We need a reach truck that drives itself. The buyers are warehouses with high pallet racks that can't find drivers for nights and weekends. By day they want someone to sit in the same truck and drive it by hand. Plan on 300 a year. It works indoors on flat, dry floors among people on foot, so it has to see them and stop, and anyone standing beside it, on any side, must be able to stop it too.

It carries 1.6 t at a load centre of 600 mm, on Euro pallets (1200 x 800 x 144 mm, picked up from the short side), and puts them on beams up to 7.5 m high. Doors and mezzanines leave 3.8 m of headroom, and under that it must still raise its forks to 2.4 m. Aisles are 3.1 m wide, and I want 200 mm of that left over when it turns with a pallet. Pallets can stand 50 mm off line. With a full load it should lift at 0.25 m/s or better all the way up. It should do at least 1.5 m/s on its own and 12 km/h with a driver. Brakes to ISO 6292. Because of the floors, the truck with its battery can't weigh more than 4 t.

It has to take the battery our customers already charge: 48 V, 465 Ah, DIN 43531 case, 1223 x 283 x 784 mm, 712 kg. One person must be able to get at it for watering, and a hoist must be able to lift it out. Forks get swapped between trucks, so the fork carriage has to be ISO 2328 class 2A.

# The design

**What the aisle decides**

x runs from the drive end towards the forks. With the wheel turned square, the truck swings about the middle of its load axle at x = 1650, with a radius of 1656 mm out to the rear scanners' lip. If the forks stood fixed far enough forward to serve a rack (face at x = 1813), the pallet would reach 1363 mm past that axle. The aisle would be 1656 + √(1363² + 400²) + 200 = 3276 mm, which is too wide. Drawn in 550 mm, the pallet reaches only 813 mm, and the aisle falls to 2762 mm.

So the load must travel. A scissor mechanism at the forks would do it, but its weight would ride at the top of the mast, where side stability is worst. I move the whole mast instead, on a carriage between the legs. The leg rails are 900 mm apart, which leaves 50 mm on each side of an 800 mm pallet.

**Three stages under 3.8 m**

Two stages could have rails of about 3670 mm. With 490 mm of overlap they would lift 2 x 3180 mm, so the forks would stop near 6.4 m. Three nested stages, closed at 3422 mm, each give 2800 mm, and the forks reach 8465 mm. The fork carriage first climbs its own stage, so the forks rise before the mast grows.

The rails, in the legs as in the mast, are S450 channel, 148 x 55 x 20. Rollers of 107.7 mm run between flanges 108 mm apart. The two moving stages and the fork carriage have their rollers 370 mm apart, so the payload presses each carriage roller with 15.7 kN x 809 / 370 / 2 = 17 kN. Bronze pads take the side thrust, and more pads at the rail heads steady the next stage.

**Rams and pump**

In main lift, chains move the inner stage twice as far as the rams. With estimated stage weights, the rams carry 2 x (1600 + 260 + 310) + 360 = 4700 kg, or 46.1 kN. Two 50 mm bores give 55 kN at their 140 bar relief setting. A 45 mm rod, 2830 mm out and pinned at both ends, buckles at 52 kN against its 23.1 kN. Two clamps hold the top of each tube.

Free lift uses one 56 mm ram and one chain. It needs 2 x 1860 kg, or 36.5 kN, and has 43 kN at 175 bar.

The 22 cm³ pump gives 39.6 l/min at 1800 rpm. In main lift that raises the forks at 0.34 m/s before losses.

**Levelling and shifting at the forks**

Tilting the mast by one degree would move a load at 8 m by more than 120 mm, so only the forks tilt. Two 55 mm cylinders at 150 bar, 230 mm below the pivot, give 16.4 kN m. The payload asks for 15.7 kN x 0.699 m = 11 kN m.

The fork frame slides 60 mm each way along the pivot shaft. Below z = 350 it is 770 mm wide, so at full shift it clears the leg rails by 5 mm and the buffers at their ends by 1 mm as drawn. Welding tolerances and the mast's side play can use up that 1 mm, so the frame's foot must be narrowed by their sum on each side.

**One driven wheel, three brakes**

The traction motor stands still on the frame and drives down through the steering bearing, so its cables never twist. At 20:1, the rated 500 N m at a 350 mm wheel gives 2.9 kN. Rolling at 2 % of the laden weight takes about 1 kN. Top speed is 14 km/h. The motor then turns at 4240 rpm, well above the 2700 rpm of its rating, so it and its brake are bought for up to 4500 rpm.

Steering runs through 30:1 and then 120 to 20 teeth, for 480 N m rated and 800 peak. Turning on the spot takes about 0.7 x 22 kN x 35 mm = 540 N m. That needs the peak, so when it drives itself the truck steers while rolling wherever it has the room.

One braked wheel is not enough. Up to 2700 rpm the motor brakes with 1100 / 0.175 = 6.3 kN, and two 500 N m disc brakes in the load wheels add 7.0 kN. Together they make 13.3 kN, 25.5 % of the laden weight of about 52.2 kN; ISO 6292 asks for 25 %. At a stop button, and when the driver presses the brake pedal right down, a 60 N m spring brake replaces the motor and gives slightly more.

**The battery as counterweight**

At full reach the payload hangs 763 mm ahead of the load axle and tips with 12.0 kN m. The battery lies across the legs, 943 mm behind that axle, and gives back 6.6 kN m. The mast then stands nearly over the axle. To balance the rest on a level floor, the chassis, estimated at 1400 kg, must centre 0.39 m behind the axle, and its drives sit more than 1.1 m behind. A raised load asks for more.

The battery would be trapped between bulkhead and mast, so it stands in a cradle that slides on the legs. Two pins lock the cradle. Moved to their inner holes, they couple it to the reach carriage, which draws it out.

**Seeing people and stopping**

Four laser scanners look out through slots near the floor, at the drive end and in both leg tips. Eight stop buttons cover the sides, rear, leg tips, mast and dash. Above the stop button on each side of the mast, where one looks down between the legs, sits a blue release button. Two channels switch relays in series, which drop the contactor, the brake and the valves.

**Lines that move with the mast**

Two hose carriers lie on their sides under the battery. From there the lines climb behind the mast and follow the chains over pulleys. An energy chain takes up the sideshift. With the mast hard in, the rising hoses clear the cradle by 9 mm.

**Making 300 a year**

That volume doesn't pay for press tools or large moulds. The frame and mast are laser-cut plate and sawn sections, welded. Body panels are cut and rolled in one direction only, so their shapes are single curves. Hood, dash and console are vacuum-formed ABS with drafted walls. Wheel centres are sand-cast in ductile iron and turned where tyres and bearings seat. Each ram tube is a plain honed length of up to 2.9 m; its thread is in a short turned neck, welded on. Motors, gearbox, slewing ring, forks, cylinders and valves are bought.

**Assembly and service**

The chassis is welded and painted, then takes wheels, hydraulics, electrics, drive unit and battery. Cab and roof follow. The reach carriage rolls into the leg rails before their end stops go on. The nested mast is lowered in and pinned, and forks and backrest come last. The hood's lower part swings open after a quarter-turn latch, baring the fuses, the brake and the lowering knobs.

**Check against the brief**

- 1.6 t at 600 mm: to be tested. Rams and tilt have margin. The reach carriage's front rollers each carry 20 kN from the payload alone and press the leg rails with an estimated 880 MPa. Rolled over again and again, S355 of this thickness keeps its shape up to about 4 x 345 / √3 = 797 MPa, S450 up to 4 x 430 / √3 = 993 MPa. The middle stage's rollers, with 15.7 kN x 884 / 370 / 2 = 18.8 kN, press the mast nearly as hard, so all rails are S450. Their wear is to be tested.
- 7.5 m beams: height met, forks at 8465 mm. Side stability and sway up there, on a 370 mm roller base, are to be tested and may limit the load. Forward stability at full reach isn't shown: it must be worked out for the tilt test of ISO 22915-3, with the mast's bending.
- 3.8 m headroom: met, 3422 mm closed. With the forks at 2.4 m, the backrest reaches 3515 mm.
- 3.1 m aisle: met, 2762 mm including the 200 mm.
- Pallets 50 mm off line: met on the beams, 60 mm. On the floor, at full reach, such a load passes the leg tip's roof by only 452 - 450 = 2 mm, so that roof must be cut back. Near the floor the main controller centres the load before it draws it between the legs.
- Lifting at 0.25 m/s: 0.34 m/s calculated, losses to be tested.
- Driving on its own at 1.5 m/s: met, 2 m/s at 2180 rpm of the motor.
- Driving by hand: 14 km/h planned, to be tested, because the motor runs above its rated speed.
- ISO 6292: to be tested. At top speed the motor's braking falls to about 6.3 x 2700 / 4240 = 4.0 kN, or 21 % in all, which is too little. So when the brake pedal is pressed right down, the main controller drops the spring brake and takes the motor's torque away. That gives 60 x 20 / 0.175 = 6.9 kN and, with the load wheels' 7.0 kN, 13.9 kN, or 13.9 / 52.2 = 26.6 % on paper, if the brake keeps its 60 N m at 4240 rpm and the tyres grip, which are both to be tested before release for driving by hand. Above 13.9 / 0.25 = 55.6 kN laden, or about 4 t of truck, that would fail too.
- 4 t: not shown yet. The estimate, about 3.72 t with battery, is only 7 % below, so the parts' weights must be added up and the first truck weighed; a comparable truck weighs 3590 kg.
- Battery: met. Drawn 550 mm out, it stands clear of the dash for watering, and a hoist can take it out sideways.
- Fork carriage: met, ISO 2328 class 2A, 407 mm high and 76 mm above the forks' underside.
- Seeing people: missed between the legs, the rest to be tested. With the forks drawn in, the tip scanners' fields meet 110 mm behind the fork tips, so the space between the legs and a wedge ahead of it are not watched. So the safety controller holds the truck and its forks still each time it is switched over to drive itself, and after anyone has crossed the inner edge of those fields, until somebody beside the mast sees the space empty and presses a release button there. That pallets crossing there don't set this off is to be tested.
- Stop from any side: met at the sides and the rear. From in front of a pallet the nearest buttons are on the leg tips, 0.65 m behind the pallet's far end when it is drawn in and 1.2 m at full reach; whether 0.65 m is near enough is to be tested, but 1.2 m is beyond an arm, so the front is missed. Driving itself, the truck therefore reaches out only at places that its map marks as having a rack, wall or rail to keep people away from the pallet's far end. This miss and the one between the legs stay open: the buyer is still to be asked whether such places, and releases by hand at night, will do. If not, the truck needs a scanner between the legs and a stop device further forward.

design.py (build123d, millimetres) builds the pieces and their assembly, and ends with product, the parts list, where each made piece names the folder of its shop programs. Part 1 of 7:

FILE: design.py
"""Automated reach truck, 1.6 t, with a triplex mast. x runs from the drive end to the forks, y to the left."""

import math
from functools import cache

from build123d import *


# ---- Chassis
HALF, GUARD_Z = 635, 2198
REAR_R, REAR_A, CORNER_R = 1300, 14, 110  # plan of the drive end: arc, slope of the flats beside it, corners
BELLY_Z, LEG_TOP, HUMP_Z, KINK_X = 70, 290, 396, 409
SEAM_Y, SEAM_FOOT_Y = 440, 365  # slanted joint between rear plate and corners
BUMPER_T, BOTTOM_T = 12, 40
BULKHEAD_X, BULKHEAD_T, BULKHEAD_TOP = 545, 20, 1090
LEG_X = BULKHEAD_X + BULKHEAD_T
LEG_END, TIP_X, NOSE_X = 1490, 1850, 1835
LEG_W, LEG_WALL, LEG_WEB_Y, LEG_WEB_T, WHEEL_PLATE_T = 120, 10, 505, 10, 15
WALL_Y, WALL_T = 587, 12
GUSSET_Y, GUSSET_T = 215, 20
POST_X, POST_Y, POST, POST_WALL = 252, 585, 60, 8
FLOOR_Z, STEP_Z, FLOOR_T, MAT_T = 536, 350, 6, 4
RISER = [(30, 157), (233, 305), (233, 555)]  # plan of the step's wall
RISER_T = 4
SEAT_PLATE_Z, SEAT_PLATE_T, CONSOLE_Z, CONSOLE_T, SHELF_T = 910, 10, 925, 10, 5
LEDGE, LEDGE_SCREWS = (20, 40, 230), (30, 200)
TRAY_T, TRAY_FRONT, BATTERY, BATTERY_X = 10, 863, (283, 1223, 784), 566  # DIN 43531 case, 48 V
BATTERY_FRONT = BATTERY_X + BATTERY[0] + 1  # behind the mast's hoses, neither cradle nor dash stands out beyond this
BATTERY_STOP, BATTERY_GUIDE, LEAD_NOTCH = (12, 400, 30), (280, 15, 30), (-560, -470)
LOCK_X, LOCK_Y, LOCK_D, LOCK_HOLE, LOCK_L = 880, HALF - LEG_W / 2, 12, 12.5, 32  # the cradle's pins
STOP_Y, STOP_T, STOP_SCREWS = 606, 25, (192, 308)  # tilt stops
STOP_CLEAR, STOP_EAR, STOP_SHIMS, STOP_SHIM_T = 16, 16, 4, 2.5  # a shim comes out for each 2.5 that the drive tyre wears
STOP_TOP = BELLY_Z - STOP_SHIMS * STOP_SHIM_T
SILL_BLOCKS, DOOR_BLOCKS, BLOCK_Z, BLOCK = (200, 390), (-345, 110), 322, 20
REAR_SCANNER, TIP_SCANNER, SCANNER_PITCH = (83, 235), (1800, 705), 30
TIP_SLOT_X, TIP_SLOT_Z = 1540, (108, 150)  # each tip scanner sees 54 degrees inward, so that their fields meet 110 behind the fork tips
TIP_POST_AT, TIP_POST_D = (1738, 650), 16  # in the scanner's blind sector
REAR_SLOT, SLOT_Z = (60, 362), (105, 145)  # each rear scanner sees 76 degrees outward, past its corner of the truck
REAR_SIGHT, TIP_SIGHT, TIP_SIGHT_D = (-220, -190, 177, 213), (1770, 200), 36  # the scanners' lamps are seen through these
TIP_TOP, TIP_Y, TIP_T, TIP_FLOOR_T, TIP_SCREWS = 338, 780, 4, 6, (1620, 1760)
TIP_ROOF = [(LEG_END + 6, 296), (1590, TIP_TOP), (1785, TIP_TOP), (TIP_X, 252)]

# ---- Wheels and drive unit
DRIVE_X, AXLE_X = 205, 1650
DRIVE_D, DRIVE_W, DRIVE_RIM = 350, 140, 280
LOAD_D, LOAD_W, LOAD_RIM, LOAD_Y, HUB_WEB = 285, 100, 240, 567.5, (-34, -10)
HUB_RECESSES = [[(59, s * LOAD_W / 2), (62, z, 8), (101, z, 8), (104, s * LOAD_W / 2)] for s, z in zip((-1, 1), HUB_WEB)]  # the deep one takes the brake
WHEEL_BRAKE, WHEEL_BRAKE_PCD, DISC_CARRIER = (132, 196), 164, 18
AXLE_D, AXLE_SCREWS, SPACER_D, BEARING = 40, 32, 50, (40, 90, 23)  # ISO 15 size 6308
BEARING_PRESS = 0.015  # interference on the diameter
TYRE_PRESS = 0.08  # drawn as fitted; before pressing, a tyre's steel band is 0.5 smaller than its rim
WHEEL_PCD, WHEEL_PILOT, WHEEL_WEB = 120, 80, (30, 50)
MODULE, RING_TEETH, PINION_TEETH, BACKLASH = 3, 120, 20, 0.25
RING_Z, RING_T, RING_BORE = 404, 25, 150
SLEW_D, SLEW_H, SLEW_SEAT, SLEW_SPIGOT = 300, 40, 4, 10  # the outer race is centred in the drive plate, the inner one on the gearbox
PINION_T, PINION_BORE, KEYWAY = 30, 20, (6, 12.8)  # DIN 6885
STEER_Y = -MODULE * (RING_TEETH + PINION_TEETH) / 2
DRIVE_PLATE_Z, DRIVE_PLATE_T = 465, 25
DECK_Z = DRIVE_PLATE_Z + DRIVE_PLATE_T
SLEW_INNER_PCD, SLEW_OUTER_PCD, MOTOR_PCD, STEER_PCD, BRAKE_PCD = 190, 270, 220, 116, 145
MOTOR_PILOT, STEER_PILOT, TRACTION_H, PUMP_MOTOR_H = 130, 70, 325, 400
BEVEL_Y, HELICAL_RATIO, BEVEL_RATIO = 104, 2.5, 8
INDEX_R, INDEX_GAP, TRACK_W, TRACK_DEEP, TRACK_CORNER = 162, 2, 16, 6, 1  # steering reference switch, range 4, over a groove half round the ring gear
INDEX_AT = (DRIVE_X + INDEX_R, 0)
DRIVE_PLATE_HOLES = [(115, -195), (170, 195), (500, -195), (500, 195)]  # hold it on the mill

# ---- Hydraulics and electrics in the motor bay
PUMP_AT, PUMP_SHELF_Z, PUMP_T, MOUNT_H, MOUNT_PCD, PUMP_PCD = (395, -420), 400, 12, 30, 290, 106
PUMP_Z = PUMP_SHELF_Z + 2 * PUMP_T + MOUNT_H
TANK, TANK_Y, TANK_WALL = (306, 280, 370), 413, 5  # 28 l; filled with 25.5, it keeps 80 mm of oil over the suction pipe when the rams have taken their 14.8
TANK_AT = (BULKHEAD_X - TANK[0] / 2, TANK_Y)
TANK_PORTS, SUCTION_X, SUCTION_Z = [(375, 345), (460, 345)], 440, 160  # return filter, breather; suction pipe
TANK_HEAD, RETURN_PIPE = 45, 300  # the return ends 70 under the lowest level
TANK_HOLE, TANK_SPIGOT, GROMMET_LIP = 32, 25, 2
STRAP_Y, STRAP_Z, STRAP_W, STRAP_T = 435, 508, 30, 2
TANK_STOP, TANK_STOP_X = (70, 15, 50), 335
VALVE_DEEP, VALVE_ENDS, VALVE_H, VALVE_Z, VALVE_PITCH, RELIEF_PITCH = 70, (-180, 180), 120, 228, 44, 33
PORT_Z, GALLERY_ZS = 20, (46, 78)  # work ports; pressure and return galleries
PORT_DEEP, CARTRIDGE_DEEP, OILWAY = 14, 22, 9
CAVITY, CAVITY_MOUTH = [(18.5, 51), (16.5, 83), (15, 106)], 22  # steps (diameter, depth), so that no seal passes a thread or gallery in its own bore; O-ring seat
VALVE_YS = [VALVE_ENDS[0] + 26 + RELIEF_PITCH + k * VALVE_PITCH + (k > 3) * (2 * RELIEF_PITCH - VALVE_PITCH) for k in range(6)]
RELIEF_YS = VALVE_YS[0] - RELIEF_PITCH, VALVE_YS[4] - RELIEF_PITCH, VALVE_YS[5] + RELIEF_PITCH  # pump, free lift, main lift
PUMP_BAR, FREE_LIFT_BAR, MAIN_LIFT_BAR = 250, 175, 140  # their settings; the rated load takes 148 bar in free lift and 117 in main lift
LINK_DS, EXPANDER_L, EXPANDER_Y = (12, 10), 13, VALVE_YS[4] + 17  # one stepped drilling joins each lift port to its relief valve, and a plug on the step parts the two
SENSED_YS = VALVE_YS[4:]  # free lift and main lift have a pressure sensor each
VALVE_SCREWS = [(VALVE_YS[k] + VALVE_PITCH / 2, VALVE_Z + 103) for k in (0, 4)]
COOLER_T, COOLER_Y, COOLER_Z = 10, (-300, 120), (520, 866)
COOLER_SCREWS = [(y, z) for y in (-288, 108) for z in (532, 692)]
INVERTER, MODULE_CASE, CONTACTOR, FUSE = (200, 150, 75), (110, 140, 50), (64, 70, 80), (36, 80, 30)
INVERTERS = [(12, 785), (-194, 785)]
MODULES = [(40, 612), (-80, 612)]  # main controller, steering servo
CONTACTOR_AT, FUSES_AT, HORN_AT, FAN_AT, PLUG_AT = (-182, 612), [(-237, 612), (-278, 612)], (-470, 320), (280, 710), (815, -545)
FAN_PITCH, PLUG, PLUG_BASE, PLUG_H = 105, (70, 120, 26), 4, 30
TERMINALS, TERMINALS_AT = (60, 100, 40), (370, -185)

# ---- Reach carriage and mast
REACH_IN, REACH_OUT = 60, 490
RAIL_W, RAIL_H, RAIL_WALL, ROLLER_D, ROLLER_W = 148, 55, 20, 107.7, 26
STUB_D, STUB_SPIGOT, STUB_SHOULDER, STUB_END, PAD_D, PAD_SINK, PAD_SHIM = 45, 24, 6, 37.7, 36, 6, 0.5
HEAD_PAD, HEAD_PAD_DROP, HEAD_PAD_SCREWS, HEAD_PAD_SINK = (100, 18, 4.7), 60, (-30, 30), 0.6
LEG_RAIL_Z = LEG_TOP - RAIL_W / 2
SLED_Y, SLED_T, SLED_X, SLED_Z, SLED_ROLLERS = 420, 25, (655, 1250), (135, 285), (710, 1190)
UPRIGHT_X, BEAM_T, SLED_DECK_T = 935, 25, 12
REACH_Z, REACH_PIN_X, REACH_CLOSED, TONGUE_Y, TONGUE_T = 125, 419, 685, 33, 20
BUFFER_H, OVERRUN = 30, 10  # at each end the buffers give so far before the cylinder bottoms
REACH_EYE_X = REACH_PIN_X + REACH_CLOSED + OVERRUN + REACH_IN
RAIL_END = SLED_ROLLERS[1] + REACH_OUT + math.ceil(ROLLER_D / 2) + BUFFER_H
RAIL_STOP_T, RAIL_BUFFER_Y, RAIL_STOP_Y = 15, 465, 476
DRAW_Y = SLED_Y + SLED_T / 2  # where the cradle's pins drop into the reach carriage
TRUNNION, TRUNNION_D, TRUNNION_PCD, MAST_FOOT = (1100, 800), 50, 124, (1000, 345)
OUTER_X, MIDDLE_X, INNER_X = 1039, 1074, 1114  # middles of the rails
OUTER_Y, MIDDLE_Y, INNER_Y, CARRIAGE_Y = 355, 295, 235, 175  # backs of their webs
MAST_Z, OUTER_TOP, MIDDLE_TOP, INNER_TOP, HEAD_TOP, HEAD_STEP = 90, 3380, 3385, 3390, 3420, 3125
ROLLER_ZS = (150, 520)  # the overlap that is left at full lift; pads guide the heads
CHEEK_T, HEAD_T, TIE_T, TIE_H, CAP_T = 8, 15, 20, 130, 25
OUTER_TIES, MIDDLE_TIES = (200, 760), (200, 1480, 2740, 3090)
STAGE_LIFT, FREE_LIFT, LIFTED = 2800, 2800, 440
MAIN_RAM_X, MAIN_RAM_Y, MAIN_RAM_Z, FREE_RAM_X, FREE_RAM_Z = 1157, 325.5, 360, 1105, 200
MAIN_RAM = dict(rod=45, tube=58, bore=50, thread=53, head=58, stop=42, stroke=STAGE_LIFT, length=MIDDLE_TOP - MAIN_RAM_Z)
FREE_RAM = dict(rod=50, tube=70, bore=56, thread=60, head=72, stop=17, stroke=FREE_LIFT / 2, length=1580)
RAM_BASE, RAM_PISTON, GLAND_IN, GLAND_OUT, RAM_PEG = 45, 40, 38, 30, 30
GLAND_THREAD, RAM_NECK, NECK_CONE, VENT_DROP, SLEEVE_PLAY = 20, 30, 2, 20, 0.5
PISTON_SINK, BONDED_T = 15, 1.5  # a bonded seal under the screw shuts the piston's hole
SPANNER_HOLE, SPANNER_Z, SPANNER_TURNS = (5.2, 3.5), 12, (45, 135, 225, 315)  # for a pin spanner DIN 1810 B, in glands and rods
SEAL_Z, SEAL_H, SEAL_W, SEAL_SQUEEZE, RAM_PORT_Z, GLAND_RELIEF = 7, 7, 4, 0.6, 18, 4
GUIDE_RING_Z, GUIDE_RING_H, GUIDE_RING_T, STOP_EDGE, SPOT_D, SPOT_DEEP = 19, 15, 1.5, 0.3, 30, 4
RAM_CLAMP_Z, CLAMP_X, STEADY_Z, SADDLE_T, CROSSHEAD_T = 3160, 1192, 1540, 20, 15
LOW_CLAMP_Z = RAM_CLAMP_Z - 500  # two clamps fix the tube's top, and so the foot of the rod, against buckling
CHAIN_R, CHAIN_Y, SHEAVE_D, SHEAVE_W, PULLEY_W, SHEAVE_PIN, LUG_T = 60, 150, 140, 50, 50, 30, 12
CHAIN_GROOVE = 40  # ISO 4347 LH1246 (BL646) is 37.5 over its pins
ANCHOR_NUT, TAKE_UP, ANCHOR_TAIL, ANCHOR_HEAD, NUT_PIN = 14.8, 40, 42, 50, (4, 35)  # ISO 4032 M16; the pin that keeps the nuts on, and its place behind the plate
ANCHOR_RISE = ANCHOR_NUT + TAKE_UP
CHAIN_D, HOSE_D, HOSE_PITCH, LIFT_HOSE_D, LIFT_PULLEY_W = 16, 12, 14, 15, 26  # DN 6 and DN 10 compact hoses, ISO 18752, 280 bar
HOSE_BENDS = {HOSE_D: 50, LIFT_HOSE_D: 65}  # least radii of DN 6 and DN 10
LIFT_TREAD, LIFT_RIM = HOSE_BENDS[LIFT_HOSE_D], 76
# Two hose carriers, R75, lie on their sides under the battery, one above the other: the lower for the right riser's lines, the upper for the lift hoses
CARRIER, CARRIER_WINDOW, CARRIER_END, CARRIER_FLANGE, CARRIER_SCREWS = (30, 46), (20, 40), 40, (60, 5), (-23, 23)
CARRIER_L, CARRIER_ZS, CARRIER_XS, CARRIER_SLED_X = 900, (195, 244), (622, 650), 875  # with the mast against its outer buffers they span 850 and 830
CARRIER_Y, CARRIER_SLED_Y, CARRIER_LUG_T = -11, 130, 10
TEE, TEE_X, TEE_Z, TEE_SCREWS, TEE_INLET_Z, RAM_PIPE_Z = (40, 30, 86), 1010, 211, (-11, 11), 240, 183  # parts the main rams' hose into two steel pipes
HOSE_CLAMP_W, HOSE_CLAMP_T, HOSE_CLAMP_RISE, HOSE_CLAMP_SCREWS = 14, 15, 135, (-120, -20, 20, 120)
GUIDE_Y, GUIDE_Z, GUIDE_DEEP, GUIDE_SCREWS = 270, 105, 20, (-33, 33)
SHEAVE_X, SHEAVE_Z, FREE_SHEAVE_Z = 959, 3310, 1880
LUG_Y = SHEAVE_W / 2 + 0.5
PULLEY_Y = LUG_Y + LUG_T + 0.5 + PULLEY_W / 2
LIFT_LANE = CHAIN_Y - PULLEY_Y + (PULLEY_W - LIFT_PULLEY_W) / 2
HEAD_BAR_X, HEAD_BAR_Z, HEAD_BAR = 905, 2880, (60, 70)
COVER_X, COVER_W, COVER_H, COVER_Z, COVER_T = 1050, 150, 53, (930, 2085), 2
COVER_SCREWS, BEACON_Z, BEACON_SHELF_T, FLASHER_Z, MAST_STOP_Z, RELEASE_Z = (985, 1400, 1900), 2035, 12, 1722, 1090, 1200
BEACON_LEAD_Z = BEACON_Z - 30
JUNCTION_AT, JUNCTION = (1127, 500), (170, 290, 75)

# ---- Fork carriage, drawn lowered
FORK_FACE = 1263 + REACH_IN
FORK_T, FORK_W, FORK_L, FORK_Z, FORK_Y, FORK_HEEL, FORK_TIP, FORK_TAPER = 40, 100, 1150, 65, 230, 20, 12, 600
FRAME_T, FRAME_W, FRAME_Z, FRAME_H, LIP_T, LIP_H, LIP_A = 25, 830, 101, 407, 16, 13, 20  # ISO 2328 class 2A
FORK_GROOVE, TIP_SENSOR, TIP_SENSOR_Z = 5, (8, 45), -6  # a sensor in each tip, its lead in a groove along the flank
FRAME_FOOT_Y, FRAME_WAIST_Z = 385, 350  # narrow enough below to go down between the legs at full sideshift
FRAME_X, FRAME_TOP = FORK_FACE - FORK_T - FRAME_T, FRAME_Z + FRAME_H
HOOK, HOOK_PLAY, LATCH_X, NOTCH_PITCH = (35, 80, 40), 0.5, 11, 57.5
CARRIAGE_T, CROSS_X, CROSS_ZS, CROSS_H = 25, 1178, (290, 495), 90
PIVOT, PIVOT_D, PIVOT_BUSH, PIVOT_BOSS = (1224, 455), 45, 50, 33
HANGER_YS = (45, 255)  # a hanger on each side of each carriage plate, so that the shaft's ends carry little
ARM_Y, ARM_T, EYE_T, YOKE_BAR_X, YOKE_BAR_Z, YOKE_PAD_Y, YOKE_PAD_T = 123, 25, 20, 1210, (135, 195), 220, 8
THRUST_T, ARM_TOP, CROSS_HOLE, CROSS_DEEP, KEEPER_HOOK = 1.8, 40, 10.5, 84, 12
TILT_Y, TILT_Z, TILT_TAIL_X, TILT_RANGE = 107, 225, 1090, (-1, 4)  # a cylinder on each side, so that the yoke is not twisted
TILT_TAIL_W, TILT_EYE_W, TILT_SHELF_Z, TILT_SHELF_T = 84, 30, 175, 15
TILT_BRACKET_Y, YOKE_EYE_Y = TILT_Y - TILT_TAIL_W / 2 - 1 - LUG_T, TILT_Y - TILT_EYE_W / 2 - 1 - EYE_T
SHIFT, SHIFT_X, SHIFT_Z, SHIFT_TAIL_Y, SHIFT_EYE_Y = 60, 1245, 364, -100, 230
SHIFT_PIN, SHIFT_GAP, STILE_Y = 20, 21, 262  # both eyes lie between two lugs
CARRIAGE_HOLES, FRAME_HOLES = [(1105, 300), (1105, 430)], [(y, z) for y in (-357, 357) for z in (160, 430)]  # for hose clips
SELECTOR, SELECTOR_Y, KEEPER_Y, KEEPER_T, SLAT_YS = (96, 80, 36), 96, 240, 20, (-60, 100, 260)
REST_T, REST_PANEL_T, REST_TOP, REST_RAIL_Z, REST_SCREWS = 10, 5, 1180, 590, (395, 465)
CAMERA_AT, CAMERA_TUBE, CAMERA_WALL, CAMERA_L, CAMERA_ARM_X, CAMERA_ARM_T = (1253, 660, 435), 100, 4, 130, 1300, 10  # the guards end behind the fork face

# ---- Cab and roof
PANEL_T, PILLAR_T, LINER_T, GAP = 3, 6, 2, 3
SPLIT_REAR, SPLIT_FRONT = (500, 1412), (480, 1345)  # joint between side panel and pillar
VENT_X, VENT_Z, VENT_SLOTS, VENT_PITCH = 223, 841, 19, 14.7
SIDE_STOP, HOOD_STOP = (400, 1157), (-25, 772)
RIGHT_BOSSES, LEFT_BOSSES = [(250, 520), (505, 350), (505, 1010), (400, 1275)], [(330, 600), (505, 600), (330, 880), (505, 880)]
SPINE_X, SPINE, SPINE_WALL, SPINE_Z, SPINE_BOLTS, SPINE_BOSS = 262, (80, 30), 5, 1080, (1130, 1260), 22
ROOF_TIP, ROOF_RAKE, BEARER_XS, BEARER, GRILLE_T = 590, 42, (POST_X, 490), (20, 50), 10
GRILLE_Z = GUARD_Z - 12
ROOF_Z, BEARER_Z = GRILLE_Z + GRILLE_T, GRILLE_Z - BEARER[1]
GRILLE_SCREWS, POST_BOLTS = (-480, 440), (505, 535)
BOX_PLAN, BOX_H, BOX_T, BOX_FLOOR_T = [(505, -190), (125, -190), (125, 190), (205, 355), (505, 355)], 200, 2, 6
BOX_POSTS, SIDE_SCREW_DROP = [(145, -181), (485, -181), (485, 335), (220, 335)], 45
BOX_SCREWS = [(180, -168), (450, -168), (450, 333), (255, 333)]
COMPUTER, COMPUTER_AT, BOX_MODULES = (210, 150, 70), (385, 235), [(425, 70), (205, 130)]
BOARD, BOARD_T, BOARD_AT, BOARD_HOLES = (130, 110), 1.6, (330, -70), [(x, y) for x in (-60, 60) for y in (-50, 50)]
STANDOFF = 12
GLANDS, GLAND_Z, ANTENNAS = [175 + 42 * k for k in range(5)], ROOF_Z + 55, [(165, -125), (440, -125)]
FRONT_GLANDS = (-110, 110, 155)
NAV_AT, NAV_TUBE, NAV_WALL, NAV_T, NAV_Z, NAV_PCD = (590, 0), 76, 4, 8, 2470, 110
ROOF_FLASHERS, SPOT_AT, CAB_LAMP_AT, MIRROR_Z, HANDLE_Z = [(190, -570), (370, 585)], (215, 535), (190, 400), 1965, (1460, 1790)
HOOD_X, HOOD_Y, HOOD_WALL, HOOD_DRAFT, COVER_WALL = 35, 150, 3, 3, 3
HOOD_BASE, APRON_DRAFT = 515, 1.5  # its draft starts below the trimmed rim
HOOD_TOP = SEAT_PLATE_Z + SEAT_PLATE_T + HOOD_WALL
SEAT_X, SEAT_SCREWS = 325, [(x, y) for x in (200, 450) for y in (-430, 10)]
DOOR_Z, DOOR_GAP, DOOR_OPEN = (543, 886), 2, 100  # the hood's lower part swings open with the door frame
DOOR_POST_Y, DOOR_POST_D, DOOR_POST_Z, EYE_ZS, DOOR_EYE_T = -395, 20, (210, 535), (LEG_TOP + 3, 520), 10
DOOR_STUDS = [(-340, 591.5), (-415, 591.5), (-405, 744)]
LATCH_AT, LATCH_GRIP, LATCH_REACH, LATCH_KEEPER = (500, 640), 16, 35, (25, 30, 8)
LATCH_SQUARE, LATCH_CAM_W, LATCH_CAM_T, LATCH_PEG = 8, 20, 3, 15
SEAT_CABLE = (SEAT_X, -100)  # to the presence switch
DASH_Z, DASH_TOP, DASH_LEFT_TOP = BULKHEAD_TOP + SHELF_T, 1265, 1320
DASH_SCREWS = [(x, y) for x in (557, 841) for y in (-618, 618)]
DASH_LEADS, LEAD_HOLE, LEAD_Z = (-575, -555, -535), 15, 1112
CONSOLE_SCREWS = [(298, 378), (535, 378)]
CONSOLE_TOP, STEERING_AT, CONSOLE_LEAD_Z = 1250, (420, 345), 1120  # the wheel's knob passes 53 from the display
COLUMN_AT, COLUMN, COLUMN_WALL, COLUMN_CAP, STEERING_ARM_T = (STEERING_AT[0], 490), 50, 4, (90, 80, 12), 8
COLUMN_SCREWS = [(COLUMN_AT[0] + x, COLUMN_AT[1] + y) for x in (-36, 36) for y in (-28, 28)]
DISPLAY_AT, LEVERS_AT, ARMREST_AT, SHIELD_X, SHIELD_YS = (650, 535), (645, 90), (645, -220), 750, (-330, 250)
CONTROL_PEG = 26  # keeps display, lever unit and armrest from turning
SHIELD_T, SHIELD_CLAMP_T, SHIELD_BOLT_Z, WASHER_T = 6, 5, DASH_TOP + 28, 2
PEDALS, DASH_STOP = [(465, 484), (375, 484), (280, 400)], (645, 240)
HATCH, HATCH_LAP, HATCH_T, HATCH_SCREWS = (330, 490, 301, 389), 5, 3, [(505, 320), (505, 370)]  # over the oil filter and the filler

# ---- Standard parts
PITCH = {3: 0.5, 4: 0.7, 5: 0.8, 6: 1, 8: 1.25, 10: 1.5, 12: 1.75, 16: 2, 20: 2.5}
CLEAR = {3: 3.4, 4: 4.5, 5: 5.5, 6: 6.6, 8: 9, 10: 11, 12: 13.5, 16: 17.5, 20: 22}  # ISO 273 medium
CAP_HEAD = {3: 5.5, 4: 7, 5: 8.5, 6: 10, 8: 13, 10: 16, 12: 18, 16: 24, 20: 30}  # ISO 4762; also ISO 4017 across flats from M6
BUTTON_HEAD = {4: (7.6, 2.2), 5: (9.5, 2.75), 6: (10.5, 3.3), 8: (14, 4.4)}  # ISO 7380
SUNK_HEAD = {4: 8.96, 8: 17.92}  # ISO 10642
CIRCLIP = {20: (19, 1.2), 25: (23.9, 1.2), 30: (28.6, 1.5), 45: (42.5, 1.75)}  # DIN 471: groove, thickness
PORT, CARTRIDGE, FINE = 16, 20, 1.5  # ISO 9974-1 port M16x1.5, valve cavity M20x1.5
STOP_HOLE = 22.3  # IEC 60947-5-1

X, Y, Z = Vector(1, 0, 0), Vector(0, 1, 0), Vector(0, 0, 1)
SIDE, END, CUT = Plane.XZ, Plane.YZ, Mode.SUBTRACT
QUARTER = Plane(origin=(0, 0, 0), x_dir=(1, -1, 0), z_dir=(-1, -1, 0))  # looks at the right rear corner


# ================================================================ Sketch and feature helpers
def both(v):
    return (-v, v)


def circle_of(pcd, count, start=0, centre=(0, 0)):
    turns = [math.radians(start + 360 * k / count) for k in range(count)]
    return [(centre[0] + pcd / 2 * math.cos(a), centre[1] + pcd / 2 * math.sin(a)) for a in turns]


def facing(at, way, x=None):
    """A place whose z points along way."""
    return Location(Plane(origin=at, x_dir=x, z_dir=way))


def figure(corners):
    """A face through corners (u, v) or (u, v, radius)."""
    face = Face(Wire.make_polygon([c[:2] for c in corners]))
    for c in corners:
        if len(c) == 3 and c[2]:
            face = face.fillet_2d(c[2], [min(face.vertices(), key=lambda v: (Vector(v) - Vector(c[:2])).length)])
    return face if face.normal_at().Z > 0 else -face


def outline(*corners, mode=Mode.ADD):
    add(figure(corners), mode=mode)


def span(u0, u1, v0, v1, r=0, mode=Mode.ADD):
    outline((u0, v0, r), (u1, v0, r), (u1, v1, r), (u0, v1, r), mode=mode)


def disc(d, *at, mode=Mode.ADD):
    with Locations(*at):
        Circle(d / 2, mode=mode)


def holes(d, *at):
    disc(d, *at, mode=CUT)


def block(x, y, z, r=0, mode=Mode.ADD):
    """A box between the limits x, y and z, its upright edges rounded by r."""
    extrude(Pos(0, 0, min(z)) * figure([(x[0], y[0], r), (x[1], y[0], r), (x[1], y[1], r), (x[0], y[1], r)]), abs(z[1] - z[0]), dir=Z, mode=mode)


def rod(d, at, way, length, mode=Mode.ADD):
    add(Solid.make_cylinder(d / 2, length, Plane(origin=at, z_dir=way)), mode=mode)


def lathe(*profile, at=Location(), mode=Mode.ADD):
    """Revolves corners (radius, z) about z."""
    add(at * Solid.revolve(SIDE * figure(profile), 360, Axis.Z), mode=mode)


def drilled(d, at, way, depth):
    lathe((0, 0), (d / 2, 0), (d / 2, depth), (0, depth + 0.3 * d), at=facing(at, way), mode=CUT)


def tapped(m, at, way, depth, pitch=None):
    """A blind thread, drilled three pitches deeper."""
    pitch = pitch or PITCH[m]
    drilled(m - pitch, at, way, depth + 3 * pitch)
    rod(m, at, way, depth, mode=CUT)


def plan(inset=0, front=1000):
    """Corners of the drive end, seen from above."""
    a, y = math.radians(REAR_A), HALF - inset
    apex = REAR_R - (REAR_R - inset) / math.cos(a)
    x = apex + y * math.tan(a)
    return [(front, -y), (x, -y, CORNER_R - inset), (apex, 0, REAR_R - inset), (x, y, CORNER_R - inset), (front, y)]


def rear_x(y):
    """x of the outer skin at y."""
    a, y = math.radians(REAR_A), abs(y)
    flat = lambda v: REAR_R - REAR_R / math.cos(a) + v * math.tan(a)
    if y <= REAR_R * math.sin(a):
        return REAR_R - math.sqrt(REAR_R**2 - y**2)
    middle, end = HALF - CORNER_R, HALF - CORNER_R + CORNER_R * math.sin(a)
    return flat(y) if y <= end else flat(end) + CORNER_R * math.cos(a) - math.sqrt(CORNER_R**2 - (y - middle) ** 2)


def on_rear(y, z, inset=0):
    """A place on the rear skin, its z pointing out."""
    a = math.copysign(min(math.asin(abs(y) / REAR_R), math.radians(REAR_A)), y)
    out = Vector(-math.cos(a), math.sin(a), 0)
    return facing(Vector(rear_x(y), y, z) - out * inset, out, Z)


def side(x, z, r=0):
    """A corner of a wrapped outline, x along the side."""
    return ((x + HALF) / math.sqrt(2), z, r)


def rear(y, z, r=0):
    """A corner of a wrapped outline on the drive end, y from the middle toward its own side."""
    return ((rear_x(y) + y) / math.sqrt(2), z, r)


def trimmed(surface, prism, t):
    """The part of a surface that lies in a prism, thickened inward."""
    faces = [f for s in surface if (common := s & prism) for f in common.faces()]
    add(Solid.thicken(Shell(faces), -t))


def wrapped(t, *corners, inset=0, windows=(), view=QUARTER):
    """Sheet that is rolled to the plan of the drive end and cut to an outline."""
    walls = Solid.extrude(figure(plan(inset)), Z * 2300).faces()
    cut = figure(corners).cut(*map(figure, windows)).face() if windows else figure(corners)
    prism = Solid.extrude(view.offset(1200) * cut, view.z_dir * -2400)
    toward = view.z_dir if view is QUARTER else -X
    trimmed([f for f in walls if f.normal_at().dot(toward) > 0.3], prism, t)


def folded(t, corners, way, r=None):
    """Sheet along an open line of points in space, drawn out along way; it lies to the left of the line seen from way's tip."""
    line = Wire.make_polygon(corners, close=False)
    normal = Vector(way).normalized()
    inner = [Vector(corners[0]) + normal.cross(line % 0) * t]
    for a, b, c in zip(*(map(Vector, corners[k:]) for k in range(3))):
        p, q = normal.cross((b - a).normalized()), normal.cross((c - b).normalized())
        inner.append(b + (p + q) * (t / (1 + p.dot(q))))
    inner.append(Vector(corners[-1]) + normal.cross(line % 1) * t)
    face, r = Face(Wire.make_polygon([*corners, *inner[::-1]])), r or t
    for a, b, c, d in zip(*(map(Vector, corners[k:]) for k in range(3)), inner[1:]):
        left = (b - a).cross(c - b).dot(normal) > 0
        for point, radius in ((b, r + t * left), (d, r + t * (not left))):
            face = face.fillet_2d(radius, [min(face.vertices(), key=lambda v: (Vector(v) - point).length)])
    return Solid.extrude(face, way)


def box_section(w, h, wall, r):
    RectangleRounded(w, h, r)
    RectangleRounded(w - 2 * wall, h - 2 * wall, r - wall, mode=CUT)


def gear(teeth):
    """Involute teeth of 20 degrees, one of them on +x."""
    alpha, pitch = math.radians(20), MODULE * teeth / 2
    base, root, tip = pitch * math.cos(alpha), pitch - 1.25 * MODULE, pitch + MODULE
    inv = lambda r: math.tan(a := math.acos(min(base / r, 1))) - a
    half = lambda r: (math.pi * MODULE / 2 - BACKLASH) / (2 * pitch) + inv(pitch) - inv(r)
    polar = lambda r, a: (r * math.cos(a), r * math.sin(a))
    radii, edges = [root + (tip - root) * f for f in (0, 0.2, 0.4, 0.6, 0.8, 1)], []
    for k in range(teeth):
        a, b = 2 * math.pi * k / teeth, 2 * math.pi * (k + 1) / teeth
        edges += [Edge.make_spline([polar(r, a - half(r)) for r in radii]),
                  Edge.make_three_point_arc(polar(tip, a - half(tip)), polar(tip, a), polar(tip, a + half(tip))),
                  Edge.make_spline([polar(r, a + half(r)) for r in radii[::-1]]),
                  Edge.make_three_point_arc(polar(root, a + half(root)), polar(root, (a + b) / 2), polar(root, b - half(root)))]
    add(Face(Wire(edges)))


def grown(corners, grow):
    """Convex corners (u, v, radius), moved out all round."""
    points = [Vector(c[:2]) for c in corners]
    turn = math.copysign(1, sum(a.cross(b).Z for a, b in zip(points, points[1:] + points[:1])))
    outs = [(b - a).normalized().cross(Z) * turn for a, b in zip(points, points[1:] + points[:1])]
    return [(*tuple(p + (m + n) * (grow / (1 + m.dot(n))))[:2], c[2] and c[2] + grow) for c, p, m, n in zip(corners, points, outs[-1:] + outs, outs)]


def soft_block(corners, z0, z1, edge, grow=0, slope=HOOD_DRAFT):
    """A drafted mound through corners (x, y, radius) with a rounded top edge, grown all round by grow."""
    with BuildPart() as mound:
        with BuildSketch(Plane.XY.offset(z0)):
            outline(*grown(corners, grow))
        extrude(amount=z1 - z0 + grow)
        draft(mound.faces().sort_by(Axis.Z)[1:-1], Plane.XY.offset(z0), slope)
        fillet(mound.faces().sort_by(Axis.Z)[-1].edges(), edge + grow)
    return mound.part


# ================================================================ Standard parts
def sold_as(name, part):
    part.label = name
    return part


def socket(m, top):
    extrude(Pos(0, 0, top) * figure(circle_of(0.9 * m, 6)), 0.45 * m, dir=-Z, mode=CUT)


@cache
def cap_screw(m, length):
    with BuildPart() as screw:
        head = CAP_HEAD[m] / 2
        lathe((0, -length), (m / 2 - 0.5, -length), (m / 2, 0.5 - length), (m / 2, 0), (head, 0), (head, 0.9 * m), (head - 0.1 * m, m), (0, m))
        socket(m, m)
    return sold_as(f"ISO4762 M{m}x{length}", screw.part)


@cache
def button_screw(m, length):
    with BuildPart() as screw:
        d, h = BUTTON_HEAD[m]
        lathe((0, -length), (m / 2 - 0.5, -length), (m / 2, 0.5 - length), (m / 2, 0), (d / 2, 0), (d / 2, 0.2 * h), (0.4 * d, 0.65 * h), (0.22 * d, h), (0, h))
        socket(0.7 * m, h)
    return sold_as(f"ISO7380 M{m}x{length}", screw.part)


@cache
def sunk_screw(m, length):
    with BuildPart() as screw:
        head = SUNK_HEAD[m] / 2
        lathe((0, -length), (m / 2 - 0.5, -length), (m / 2, 0.5 - length), (m / 2, m / 2 - head), (head, 0), (0, 0))
        socket(0.7 * m, 0)
    return sold_as(f"ISO10642 M{m}x{length}", screw.part)


@cache
def hex_bolt(m, length):
    with BuildPart() as bolt:
        with BuildSketch():
            RegularPolygon(CAP_HEAD[m] / 2, 6, major_radius=False)
        extrude(amount=0.63 * m)
        rod(m, (0, 0, 0), -Z, length)
    return sold_as(f"ISO4017 M{m}x{length}", bolt.part)


@cache
def nut(m, height):
    with BuildPart() as part:
        with BuildSketch():
            RegularPolygon(CAP_HEAD[m] / 2, 6, major_radius=False)
            holes(m, (0, 0))
        extrude(amount=height)
    return part.part


@cache
def ring(bore, outside, width):
    """Bushes, sleeves, shims, seals and bearing rings."""
    with BuildPart() as part:
        lathe((bore / 2, 0), (outside / 2, 0), (outside / 2, width), (bore / 2, width))
    return part.part


@cache
def grommet(hole, bore, wall, barb=GROMMET_LIP):
    """The wall's outer face is z = 0."""
    r, lip, low = hole / 2, hole / 2 + GROMMET_LIP, -wall - GROMMET_LIP
    with BuildPart() as rubber:
        lathe((bore / 2, GROMMET_LIP), (lip, GROMMET_LIP, 0.8), (lip, 0), (r, 0), (r, -wall), (r + barb, -wall), (r, low), (bore / 2, low))
    return rubber.part


@cache
def circlip(d):
    groove, t = CIRCLIP[d]
    with BuildPart() as clip:
        with BuildSketch():
            disc(1.17 * groove, (0, 0.02 * d))
            span(-0.2 * d, 0.2 * d, -0.63 * d, -0.3 * d, 1)
            holes(groove, (0, 0))
            span(-0.06 * d, 0.06 * d, -d, 0, mode=CUT)
            holes(2, *[(x, -0.55 * d) for x in both(0.13 * d)])
        extrude(amount=t)
    return sold_as(f"shaft circlip DIN 471 {d} x {t}, groove {groove} x {t + 0.1:g}", clip.part)


def headed_pin(d, grip, rim=4):
    """Head above z = 0, a DIN 471 groove at the end of the grip."""
    (groove, t), r = CIRCLIP[d], d / 2 - 0.025
    end = -grip - t - 3.1
    with BuildPart() as pin:
        lathe((0, 4), (r + rim - 0.5, 4), (r + rim, 3.5), (r + rim, 0), (r, 0), (r, -grip), (groove / 2, -grip), (groove / 2, -grip - t - 0.1), (r, -grip - t - 0.1), (r, end + 1), (r - 1, end), (0, end))
    return pin.part


# ================================================================ Chassis
INSIDE = HALF - BUMPER_T
BOTTOM_TOP = BELLY_Z + BOTTOM_T
REACH_ENCODER_AT, LEG_CABLE, MAST_CABLE_Y = (-330, 135), (579, 200), -197


def make_bulkhead():
    with BuildPart() as plate:
        with BuildSketch(END.offset(BULKHEAD_X)):
            span(-INSIDE, INSIDE, BELLY_Z, BULKHEAD_TOP)
            span(-TONGUE_Y, TONGUE_Y, 0, 178, 12, mode=CUT)  # reach cylinder
            span(-145, 145, VALVE_Z + 2, VALVE_Z + 38, 15, mode=CUT)  # the valve block's ports
            holes(30, (MAST_CABLE_Y, VALVE_Z + PORT_Z))  # mast harness
            holes(30, *[(y, LEG_CABLE[1]) for y in both(LEG_CABLE[0])], (REACH_ENCODER_AT[0], LEG_CABLE[1]))  # cables into the legs, and to the reach encoder
            holes(10, *VALVE_SCREWS, *[(y, LEG_RAIL_Z) for y in both(SLED_Y + 5)])
            holes(8, *COOLER_SCREWS, HORN_AT, (STRAP_Y, STRAP_Z))
            holes(6, *[(REACH_ENCODER_AT[0] + y, REACH_ENCODER_AT[1]) for y in both(36)])
        extrude(amount=BULKHEAD_T)
    return plate.part


def make_bottom_plate():
    with BuildPart() as plate:
        with BuildSketch():
            outline(*plan(BUMPER_T, BULKHEAD_X))
            outline((BULKHEAD_X + 1, 185), (400, 185, 30), (290, GUSSET_Y - 10, 30), (290, 335, 30), (-50, 335), (-50, -700), (BULKHEAD_X + 1, -700), mode=CUT)
            holes(12, *[(x, STOP_Y) for x in STOP_SCREWS])
        extrude(amount=BOTTOM_T / 2, both=True)
    return plate.part


def hump(z=0):
    """Top edge of the black corner, from the drive end to the side."""
    return [rear(SEAM_Y, LEG_TOP + z), rear(535, HUMP_Z + z, 50), rear(633, HUMP_Z + z, 90), side(KINK_X, LEG_TOP + z, 100)]


@cache
def make_right_corner():
    with BuildPart() as plate:
        wrapped(BUMPER_T, rear(SEAM_FOOT_Y, BELLY_Z), *hump(), side(LEG_X, LEG_TOP), side(LEG_X, BELLY_Z))
    return plate.part


def make_left_corner():
    return mirror(make_right_corner(), SIDE)


def make_rear_plate():
    with BuildPart() as plate:
        top, foot = SEAM_Y - 1, SEAM_FOOT_Y - 1
        (y0, y1), (z0, z1), (a, b, c, d) = REAR_SLOT, SLOT_Z, REAR_SIGHT
        slots = [[(s * y0, z0, 8), (s * y1, z0, 8), (s * y1, z1, 8), (s * y0, z1, 8)] for s in both(1)]
        wrapped(BUMPER_T, (-foot, BELLY_Z), (foot, BELLY_Z), (top, LEG_TOP), (-top, LEG_TOP), windows=[*slots, [(a, c, 4), (b, c, 4), (b, d, 4), (a, d, 4)]], view=END)
    return plate.part


def make_scanner_lip():
    with BuildPart() as plate:
        with BuildSketch(Plane.XY.offset(BELLY_Z)):
            outline((-14, 0, 1200), (24, 320, 25), (135, 320, 15), (135, 190, 15), (20, 95, 40), (20, -95, 40), (135, -190, 15), (135, -320, 15), (24, -320, 25))
            holes(CLEAR[6], *[(REAR_SCANNER[0], y + d) for y in both(REAR_SCANNER[1]) for d in both(SCANNER_PITCH)])
        extrude(amount=-BUMPER_T)
    return plate.part


def make_right_wall():
    with BuildPart() as plate:
        with BuildSketch(SIDE.offset(WALL_Y)):
            outline((205, BOTTOM_TOP), (BULKHEAD_X, BOTTOM_TOP), (BULKHEAD_X, BULKHEAD_TOP), (520, BULKHEAD_TOP), (520, 1250, 20), (440, 1310, 20), (205, 1310, 15))
            holes(112, FAN_AT)
            holes(4, *circle_of(FAN_PITCH * math.sqrt(2), 4, 45, FAN_AT))
            holes(64, SIDE_STOP)
            holes(CLEAR[8], *RIGHT_BOSSES)
            holes(CLEAR[12], *[(SPINE_X - 15, z) for z in SPINE_BOLTS])
            span(255, 330, 940, 1050, 20, mode=CUT)  # roof cables
        extrude(amount=WALL_T)
    return plate.part


def make_left_wall():
    with BuildPart() as plate:
        with BuildSketch(SIDE.offset(-WALL_Y)):
            span(POST_X + POST / 2, BULKHEAD_X, BOTTOM_TOP, CONSOLE_Z)
            holes(CLEAR[8], *LEFT_BOSSES)
        extrude(amount=-WALL_T)
    return plate.part


def make_post():
    with BuildPart() as tube:
        with BuildSketch():
            box_section(POST, POST, POST_WALL, 1.5 * POST_WALL)
        extrude(amount=BEARER_Z - GRILLE_T - BOTTOM_TOP)
        rod(8, (0, 0, MIRROR_Z - BOTTOM_TOP), X, POST, mode=CUT)
    return tube.part


def make_post_cap():
    with BuildPart() as plate:
        with BuildSketch(Plane.XY.offset(BEARER_Z)):
            span(POST_X - 36, POST_X + 36, POST_BOLTS[0] - 18, POST_Y + 36, 8)
            holes(CLEAR[10], *[(POST_X, y) for y in POST_BOLTS])
        extrude(amount=-GRILLE_T)
    return plate.part


HANDLE_D, HANDLE_WALL, HANDLE_R, HANDLE_OUT = 20, 2.5, 40, 70


def make_grab_handle():
    low, high = HANDLE_Z
    with BuildPart() as tube:
        with BuildLine():
            FilletPolyline((0, 0, low), (-HANDLE_OUT, 0, low), (-HANDLE_OUT, 0, high), (0, 0, high), radius=HANDLE_R)
        with BuildSketch(Plane(origin=(0, 0, low), z_dir=-X)):
            Circle(HANDLE_D / 2)
            Circle(HANDLE_D / 2 - HANDLE_WALL, mode=CUT)
        sweep()
    return tube.part


def make_gusset():
    with BuildPart() as plate:
        with BuildSketch(SIDE):
            outline((320, BOTTOM_TOP), (BULKHEAD_X, BOTTOM_TOP), (BULKHEAD_X, DRIVE_PLATE_Z), (275, DRIVE_PLATE_Z), (275, 420), (320, 350, 40))
            span(400, 525, 135, 440, 25, mode=CUT)  # hoses and cables
        extrude(amount=-GUSSET_T)
    return plate.part


def behind_riser(y):
    """x of the back of the riser's slanted leg at y."""
    (x0, y0), (x1, y1) = RISER[:2]
    slope = (x1 - x0) / (y1 - y0)
    return x0 + (y - y0) * slope + RISER_T * math.hypot(1, slope)


def drive_plate_blank():
    centre, steer = (DRIVE_X, 0), (DRIVE_X, STEER_Y)
    with BuildPart() as plate:
        with BuildSketch(Plane.XY.offset(DRIVE_PLATE_Z)):
            outline((BULKHEAD_X, 245), (behind_riser(245), 245), (behind_riser(165), 165), (40, 120, 20), (40, -130, 80), (130, -290, 50), (270, -290, 30), (320, -245, 30), (BULKHEAD_X, -245))
            holes(MOTOR_PILOT, centre)
            holes(STEER_PILOT, steer)
            holes(CLEAR[10], *circle_of(SLEW_OUTER_PCD, 8, 22.5, centre))
            holes(10, *circle_of(MOTOR_PCD, 4, 45, centre))
            holes(6, *circle_of(STEER_PCD, 4, 45, steer))
            holes(12, INDEX_AT)
            holes(CLEAR[8], *DRIVE_PLATE_HOLES)
            holes(5, *[(TERMINALS_AT[0], TERMINALS_AT[1] + v) for _, v in ears(TERMINALS)])
            span(420, 533, -172, 170, 14, mode=CUT)  # harness; the valves are worked by hand and drawn out through it
        extrude(amount=DRIVE_PLATE_T)
    return plate.part


def make_drive_plate():
    with BuildPart() as plate:
        add(drive_plate_blank())
        rod(SLEW_D, (DRIVE_X, 0, DRIVE_PLATE_Z), Z, SLEW_SEAT, mode=CUT)
    return plate.part


def make_riser():
    with BuildPart() as sheet:
        add(folded(RISER_T, [(*p, STEP_Z - 20) for p in RISER[::-1]], Z * (FLOOR_Z - FLOOR_T - STEP_Z + 20), 20))
        rod(6, (RISER[2][0], STRAP_Y, STRAP_Z), X, RISER_T, mode=CUT)
    return sheet.part


def make_step():
    with BuildPart() as plate:
        with BuildSketch(Plane.XY.offset(STEP_Z)):
            outline(*plan(BUMPER_T + 1))
            outline((0, RISER[0][1]), RISER[0], (*RISER[1], 20), RISER[2], (0, RISER[2][1]), mode=Mode.INTERSECT)
            with Locations((150, 420)), GridLocations(36, 40, 2, 5):
                Circle(9, mode=CUT)  # grip and drain holes
        extrude(amount=-FLOOR_T)
    return plate.part


def make_panel_block():
    with BuildPart() as bar:
        block((LEG_TOP - BLOCK_Z, STEP_Z - FLOOR_T - BLOCK_Z), both(BLOCK / 2), (-BLOCK, 0))
        rod(6, (0, 0, 0), -Z, BLOCK, mode=CUT)
    return bar.part


def make_ledge():
    with BuildPart() as bar:
        block((0, LEDGE[2]), both(LEDGE[0] / 2), (-LEDGE[1], 0))
        for x in LEDGE_SCREWS:
            tapped(8, (x, 0, 0), -Z, 20)
    return bar.part


FLOOR_LEDGES = [Pos(x, y, FLOOR_Z - FLOOR_T) for x, y in ((240, 180), (300, WALL_Y - LEDGE[0] / 2))]
SEAT_LEDGES = [Pos(215, LEDGE[0] / 2 - WALL_Y, SEAT_PLATE_Z), *[Location((BULKHEAD_X - LEDGE[0] / 2, y, SEAT_PLATE_Z), (0, 0, 90)) for y in (-420, -150)]]
ledge_screws = lambda ledges: [tuple((at * Pos(x, 0, 0)).position)[:2] for at in ledges for x in LEDGE_SCREWS]


def make_console_plate():
    with BuildPart() as plate:
        with BuildSketch(Plane.XY.offset(CONSOLE_Z)):
            outline((288, 368, 10), (BULKHEAD_X, 368), (BULKHEAD_X, INSIDE), (288, INSIDE))
            holes(5, *CONSOLE_SCREWS)
            span(470, 535, 500, 575, 15, mode=CUT)  # harness
        extrude(amount=CONSOLE_T)
    return plate.part


CAP_Z = CONSOLE_TOP - COVER_WALL - COLUMN_CAP[2]


def make_steering_column():
    """Takes the driver's pull on the wheel past the plastic console, into the frame."""
    with BuildPart() as tube:
        with BuildSketch():
            box_section(COLUMN, COLUMN, COLUMN_WALL, 2 * COLUMN_WALL)
        extrude(amount=CAP_Z - CONSOLE_Z - CONSOLE_T)
    return tube.part


def make_column_cap():
    with BuildPart() as plate:
        with BuildSketch(Plane.XY.offset(CAP_Z)):
            with Locations(COLUMN_AT):
                RectangleRounded(*COLUMN_CAP[:2], 6)
            holes(8, *COLUMN_SCREWS)
            holes(14, COLUMN_AT)  # vents the column for welding
        extrude(amount=COLUMN_CAP[2])
    return plate.part


MOUNTS = circle_of(MOUNT_PCD, 3, 60, PUMP_AT)


def make_pump_shelf():
    with BuildPart() as plate:
        with BuildSketch(Plane.XY.offset(PUMP_SHELF_Z)):
            outline((BULKHEAD_X, -WALL_Y), (BULKHEAD_X, -GUSSET_Y - GUSSET_T), (330, -GUSSET_Y - GUSSET_T), (215, -380, 40), (215, -WALL_Y))
            holes(190, PUMP_AT)
            holes(CLEAR[8], *MOUNTS)
            span(505, 532, -500, -330, 13, mode=CUT)
        extrude(amount=PUMP_T)
    return plate.part

def make_battery_tray():
    """The battery's cradle. It slides on the greased tops of the legs. Two pins in its outer holes lock it to them; with the mast drawn in and the pins
    moved to the inner holes, the reach carriage takes it out from under the dash, for watering, charging or the hoist, and brings it back."""
    ear = [(TRAY_FRONT, SLED_Y + 1.5), (LOCK_X + 25, SLED_Y + 1.5, 6), (LOCK_X + 25, LOCK_Y + 25, 10), (TRAY_FRONT, 629)]
    with BuildPart() as plate:
        with BuildSketch(Plane.XY.offset(LEG_TOP)):
            outline((LEG_X, 629), (LEG_X, -629), *[(c[0], -c[1], *c[2:]) for c in ear[::-1]], *ear)
            for y in both(230):
                span(630, 800, y - 150, y + 150, 30, mode=CUT)
            for y in both(RISER_Y):
                span(BATTERY_FRONT, LOCK_X + 25, y - 55, y + 55, 8, mode=CUT)  # the mast's hoses keep 9 clear when it is drawn hard in
            holes(LOCK_HOLE, *[(LOCK_X, y) for y in (*both(DRAW_Y), *both(LOCK_Y))])
        extrude(amount=TRAY_T)
    return plate.part


def make_battery_stop():
    deep, wide, high = BATTERY_STOP
    with BuildPart() as bar:
        block((0, deep), both(wide / 2), (0, high))
    return bar.part


def make_lock_pin():
    r = LOCK_D / 2
    with BuildPart() as pin:
        lathe((0, -LOCK_L), (r - 1.5, -LOCK_L), (r, 3 - LOCK_L), (r, 0), (10, 0), (10, 4), (5, 8), (5, 28), (11, 33), (11, 42, 3), (0, 42))
    return pin.part


def make_tank_stop():
    with BuildPart() as bar:
        block(*[(0, v) for v in TANK_STOP])
    return bar.part


def make_battery_guide():
    with BuildPart() as bar:
        block(*[(0, v) for v in BATTERY_GUIDE])
    return bar.part


def make_cylinder_lug():
    with BuildPart() as plate:
        with BuildSketch(SIDE):
            outline((BULKHEAD_X, BELLY_Z + 10), (BULKHEAD_X, 215), (REACH_PIN_X - 28, REACH_Z + 22, 26), (REACH_PIN_X - 28, REACH_Z - 30, 26))
            holes(25, (REACH_PIN_X, REACH_Z))
        extrude(amount=-TONGUE_T)
    return plate.part


def make_tilt_stop():
    (a, b), ear = STOP_SCREWS, STOP_TOP - STOP_EAR
    with BuildPart() as stop:
        with BuildSketch(SIDE):
            outline((a - 16, STOP_TOP), (b + 16, STOP_TOP), (b + 16, ear), (b - 16, ear, 4), (b - 34, STOP_CLEAR, 10), (a + 34, STOP_CLEAR, 10), (a + 16, ear, 4), (a - 16, ear))
        extrude(amount=STOP_T / 2, both=True)
        for x in STOP_SCREWS:
            rod(CLEAR[12], (x, 0, ear), Z, STOP_EAR, mode=CUT)
    return stop.part


def make_stop_shim():
    """Slotted, so that it slides out once the bolts are slack."""
    a, b = STOP_SCREWS
    with BuildPart() as shim:
        with BuildSketch():
            span(a - 16, b + 16, -20, STOP_T / 2, 3)
            for x in STOP_SCREWS:
                span(x - 7, x + 7, -7, STOP_T, 6.5, mode=CUT)
        extrude(amount=STOP_SHIM_T / 2, both=True)
    return shim.part


def make_carrier_bracket():
    """Holds the fixed ends of both hose carriers; the hoses are laid into its slots."""
    (w, h), low, high = CARRIER_WINDOW, CARRIER_ZS[0] - CARRIER[1] / 2, CARRIER_ZS[1] + 34
    with BuildPart() as plate:
        with BuildSketch(SIDE):
            outline((LEG_X, low + 10), (LEG_X + 20, low), (CARRIER_XS[1] + 38, low, 10), (CARRIER_XS[1] + 38, high, 10), (LEG_X, high))
            for x, z, s in zip(CARRIER_XS, CARRIER_ZS, both(1)):
                span(x - w / 2, x + w / 2, z - s * h / 2, z + s * 2 * h, 3, mode=CUT)
                holes(5, *[(x + d, z) for d in CARRIER_SCREWS])
        extrude(amount=CARRIER_LUG_T / 2, both=True)
    return plate.part


def make_carrier_end():
    """End link of a hose carrier, which leaves along z."""
    with BuildPart() as link:
        block(both(CARRIER[0] / 2), both(CARRIER[1] / 2), (0, CARRIER_END), 2)
        block(both(CARRIER_FLANGE[0] / 2), both(CARRIER[1] / 2), (0, CARRIER_FLANGE[1]), 2)
        block(*[both(v / 2) for v in CARRIER_WINDOW], (0, CARRIER_END), 2, mode=CUT)
        for x in CARRIER_SCREWS:
            rod(CLEAR[5], (x, 0, 0), Z, CARRIER_FLANGE[1], mode=CUT)
    return link.part


# ---- Legs
def make_leg_tube():
    with BuildPart() as tube:
        with BuildSketch():
            box_section(LEG_TOP - BELLY_Z, LEG_W, LEG_WALL, 1.5 * LEG_WALL)
        extrude(amount=LEG_END - LEG_X)
        rod(LOCK_HOLE, ((LEG_TOP - BELLY_Z) / 2, 0, LOCK_X - LEG_X), -X, LEG_WALL, mode=CUT)
    return tube.part


def channel(length):
    with BuildPart() as rail:
        with BuildSketch():
            span(-RAIL_W / 2, RAIL_W / 2, 0, RAIL_H)
            span(RAIL_WALL - RAIL_W / 2, RAIL_W / 2 - RAIL_WALL, RAIL_WALL, RAIL_H, mode=CUT)
        extrude(amount=length)
    return rail.part


RAIL_TAPS = both((RAIL_W - RAIL_WALL) / 2)


def make_leg_rail():
    length = RAIL_END - LEG_X
    with BuildPart() as rail:
        add(channel(length))
        for x in RAIL_TAPS:
            tapped(8, (x, LEG_WEB_Y - RAIL_STOP_Y, length), -Z, 20)
    return rail.part


def make_rail_stop():
    """Shuts the end of a leg rail once the reach carriage is in, and carries the outer buffer"""
    with BuildPart() as plate:
        with BuildSketch():
            span(-RAIL_W / 2, RAIL_W / 2, 2, RAIL_H, 4)
            holes(CLEAR[8], *[(x, LEG_WEB_Y - RAIL_STOP_Y) for x in RAIL_TAPS])
            holes(10, (0, LEG_WEB_Y - RAIL_BUFFER_Y))
        extrude(amount=RAIL_STOP_T)
    return plate.part


def wheel_arch(start):
    """Outline of the plates on both sides of a load wheel, under the tip housing's roof."""
    top = TIP_TOP - TIP_T
    outline((start, BELLY_Z), (NOSE_X, BELLY_Z), (NOSE_X, 255), (1778, top, 20), (1600, top, 20), (LEG_END + 14, LEG_TOP), (start, LEG_TOP))
    holes(AXLE_D + 0.3, (AXLE_X, LOAD_D / 2))


def make_leg_web():
    with BuildPart() as plate:
        with BuildSketch(SIDE):
            wheel_arch(LEG_X)
        extrude(amount=-LEG_WEB_T)
    return plate.part


def make_wheel_plate():
    with BuildPart() as plate:
        with BuildSketch(SIDE):
            wheel_arch(LEG_END)
            holes(8, *[(AXLE_X + x, LOAD_D / 2) for x in both(AXLE_SCREWS)])
            holes(CLEAR[10], *circle_of(WHEEL_BRAKE_PCD, 4, 45, (AXLE_X, LOAD_D / 2)))
            holes(16, (AXLE_X, (LOAD_D + WHEEL_BRAKE_PCD) / 2))  # the brake's lead
            span(1515, 1600, 235, 272, 18, mode=CUT)  # scanner and stop button cables
        extrude(amount=-WHEEL_PLATE_T)
        for x in TIP_SCREWS:
            tapped(8, (x, WHEEL_PLATE_T / 2, TIP_TOP - TIP_T), -Z, 16)
    return plate.part


def make_leg_nose():
    with BuildPart() as plate:
        with BuildSketch(END.offset(NOSE_X)):
            span(0, HALF - LEG_WEB_Y, BELLY_Z, 246, 4)
        extrude(amount=TIP_X - NOSE_X)
    return plate.part


TIP_PLAN = [(LEG_END + 8, HALF + 9), (TIP_X, TIP_Y + 14), (TIP_X, HALF + 2)]


@cache
def make_left_tip_roof():
    with BuildPart() as sheet:
        add(folded(TIP_T, [(x, TIP_Y + 20, z) for x, z in TIP_ROOF[::-1]], -Y * (TIP_Y + 20 - 452), 12))
        faces = [f for f in sheet.faces() if f.normal_at().Z > 0.3 and abs(f.normal_at().Y) < 0.01 and f.area > 1500 and f.normal_at().dot(f.center() - Vector(AXLE_X, 600, 0)) > 0]
    with BuildPart() as roof:
        (x0, y0), (x1, y1) = TIP_PLAN[:2]
        edge = lambda x: y0 + (x - x0) * (y1 - y0) / (x1 - x0)
        trimmed(faces, Solid.extrude(figure([(1400, 452), (1900, 452), (1900, edge(1812)), (1812, edge(1812)), (1400, edge(1400))]), Z * 400), TIP_T)
        for x in TIP_SCREWS:
            rod(CLEAR[8], (x, HALF - WHEEL_PLATE_T / 2, TIP_TOP), -Z, TIP_T, mode=CUT)
        add(tip_stop(1) * Solid.make_cylinder(STOP_HOLE / 2, 10, Plane.XY.offset(-8)), mode=CUT)
    return roof.part


def tip_stop(s):
    """Place of the stop button on the front slope of a tip housing."""
    (x0, z0), (x1, z1) = TIP_ROOF[2:]
    return facing(((x0 + x1) / 2, s * 705, (z0 + z1) / 2), (z0 - z1, 0, x1 - x0), Y)


@cache
def make_left_tip_wall():
    under = [(1400, BELLY_Z), (1900, BELLY_Z), (1900, 247), (TIP_X - 8, 247), (1780, TIP_TOP - TIP_T, 13), (1591, TIP_TOP - TIP_T, 13), (1400, 248)]
    with BuildPart() as sheet:
        add(folded(TIP_T, [(*p, 0) for p in TIP_PLAN[::-1]], Z * 400, 20))
        faces = [f for f in sheet.faces() if f.area > 5000 and f.normal_at().dot(f.center() - Vector(1700, 640, f.center().Z)) > 1]
    with BuildPart() as wall:
        keep = Solid.extrude(SIDE * figure(under), Y * 900) - Solid.make_box(400, 900, TIP_SLOT_Z[1] - TIP_SLOT_Z[0], Plane((TIP_SLOT_X, 0, TIP_SLOT_Z[0])))
        trimmed(faces, keep, TIP_T)
        a, b = (Vector(*p, TIP_SIGHT[1]) for p in TIP_PLAN[:2])
        inward = (b - a).normalized().cross(Z)
        rod(TIP_SIGHT_D, a + (b - a) * ((TIP_SIGHT[0] - a.X) / (b - a).X) - inward * 10, inward, 20, mode=CUT)
    return wall.part


def make_tip_floor():
    with BuildPart() as plate:
        with BuildSketch():
            outline((TIP_PLAN[0][0], HALF + 2), TIP_PLAN[0], (*TIP_PLAN[1], 20 + TIP_T), TIP_PLAN[2])
            holes(CLEAR[6], *[(TIP_SCANNER[0], TIP_SCANNER[1] + d) for d in both(SCANNER_PITCH)])
        extrude(amount=TIP_FLOOR_T / 2, both=True)
    return plate.part


def make_tip_post():
    """Hangs the housing's floor from its roof, across the scanner's slot."""
    with BuildPart() as bar:
        rod(TIP_POST_D, (0, 0, 0), Z, TIP_TOP - TIP_T - BELLY_Z)
    return bar.part


def make_right_tip_roof():
    return mirror(make_left_tip_roof(), SIDE)


def make_right_tip_wall():
    return mirror(make_left_tip_wall(), SIDE)
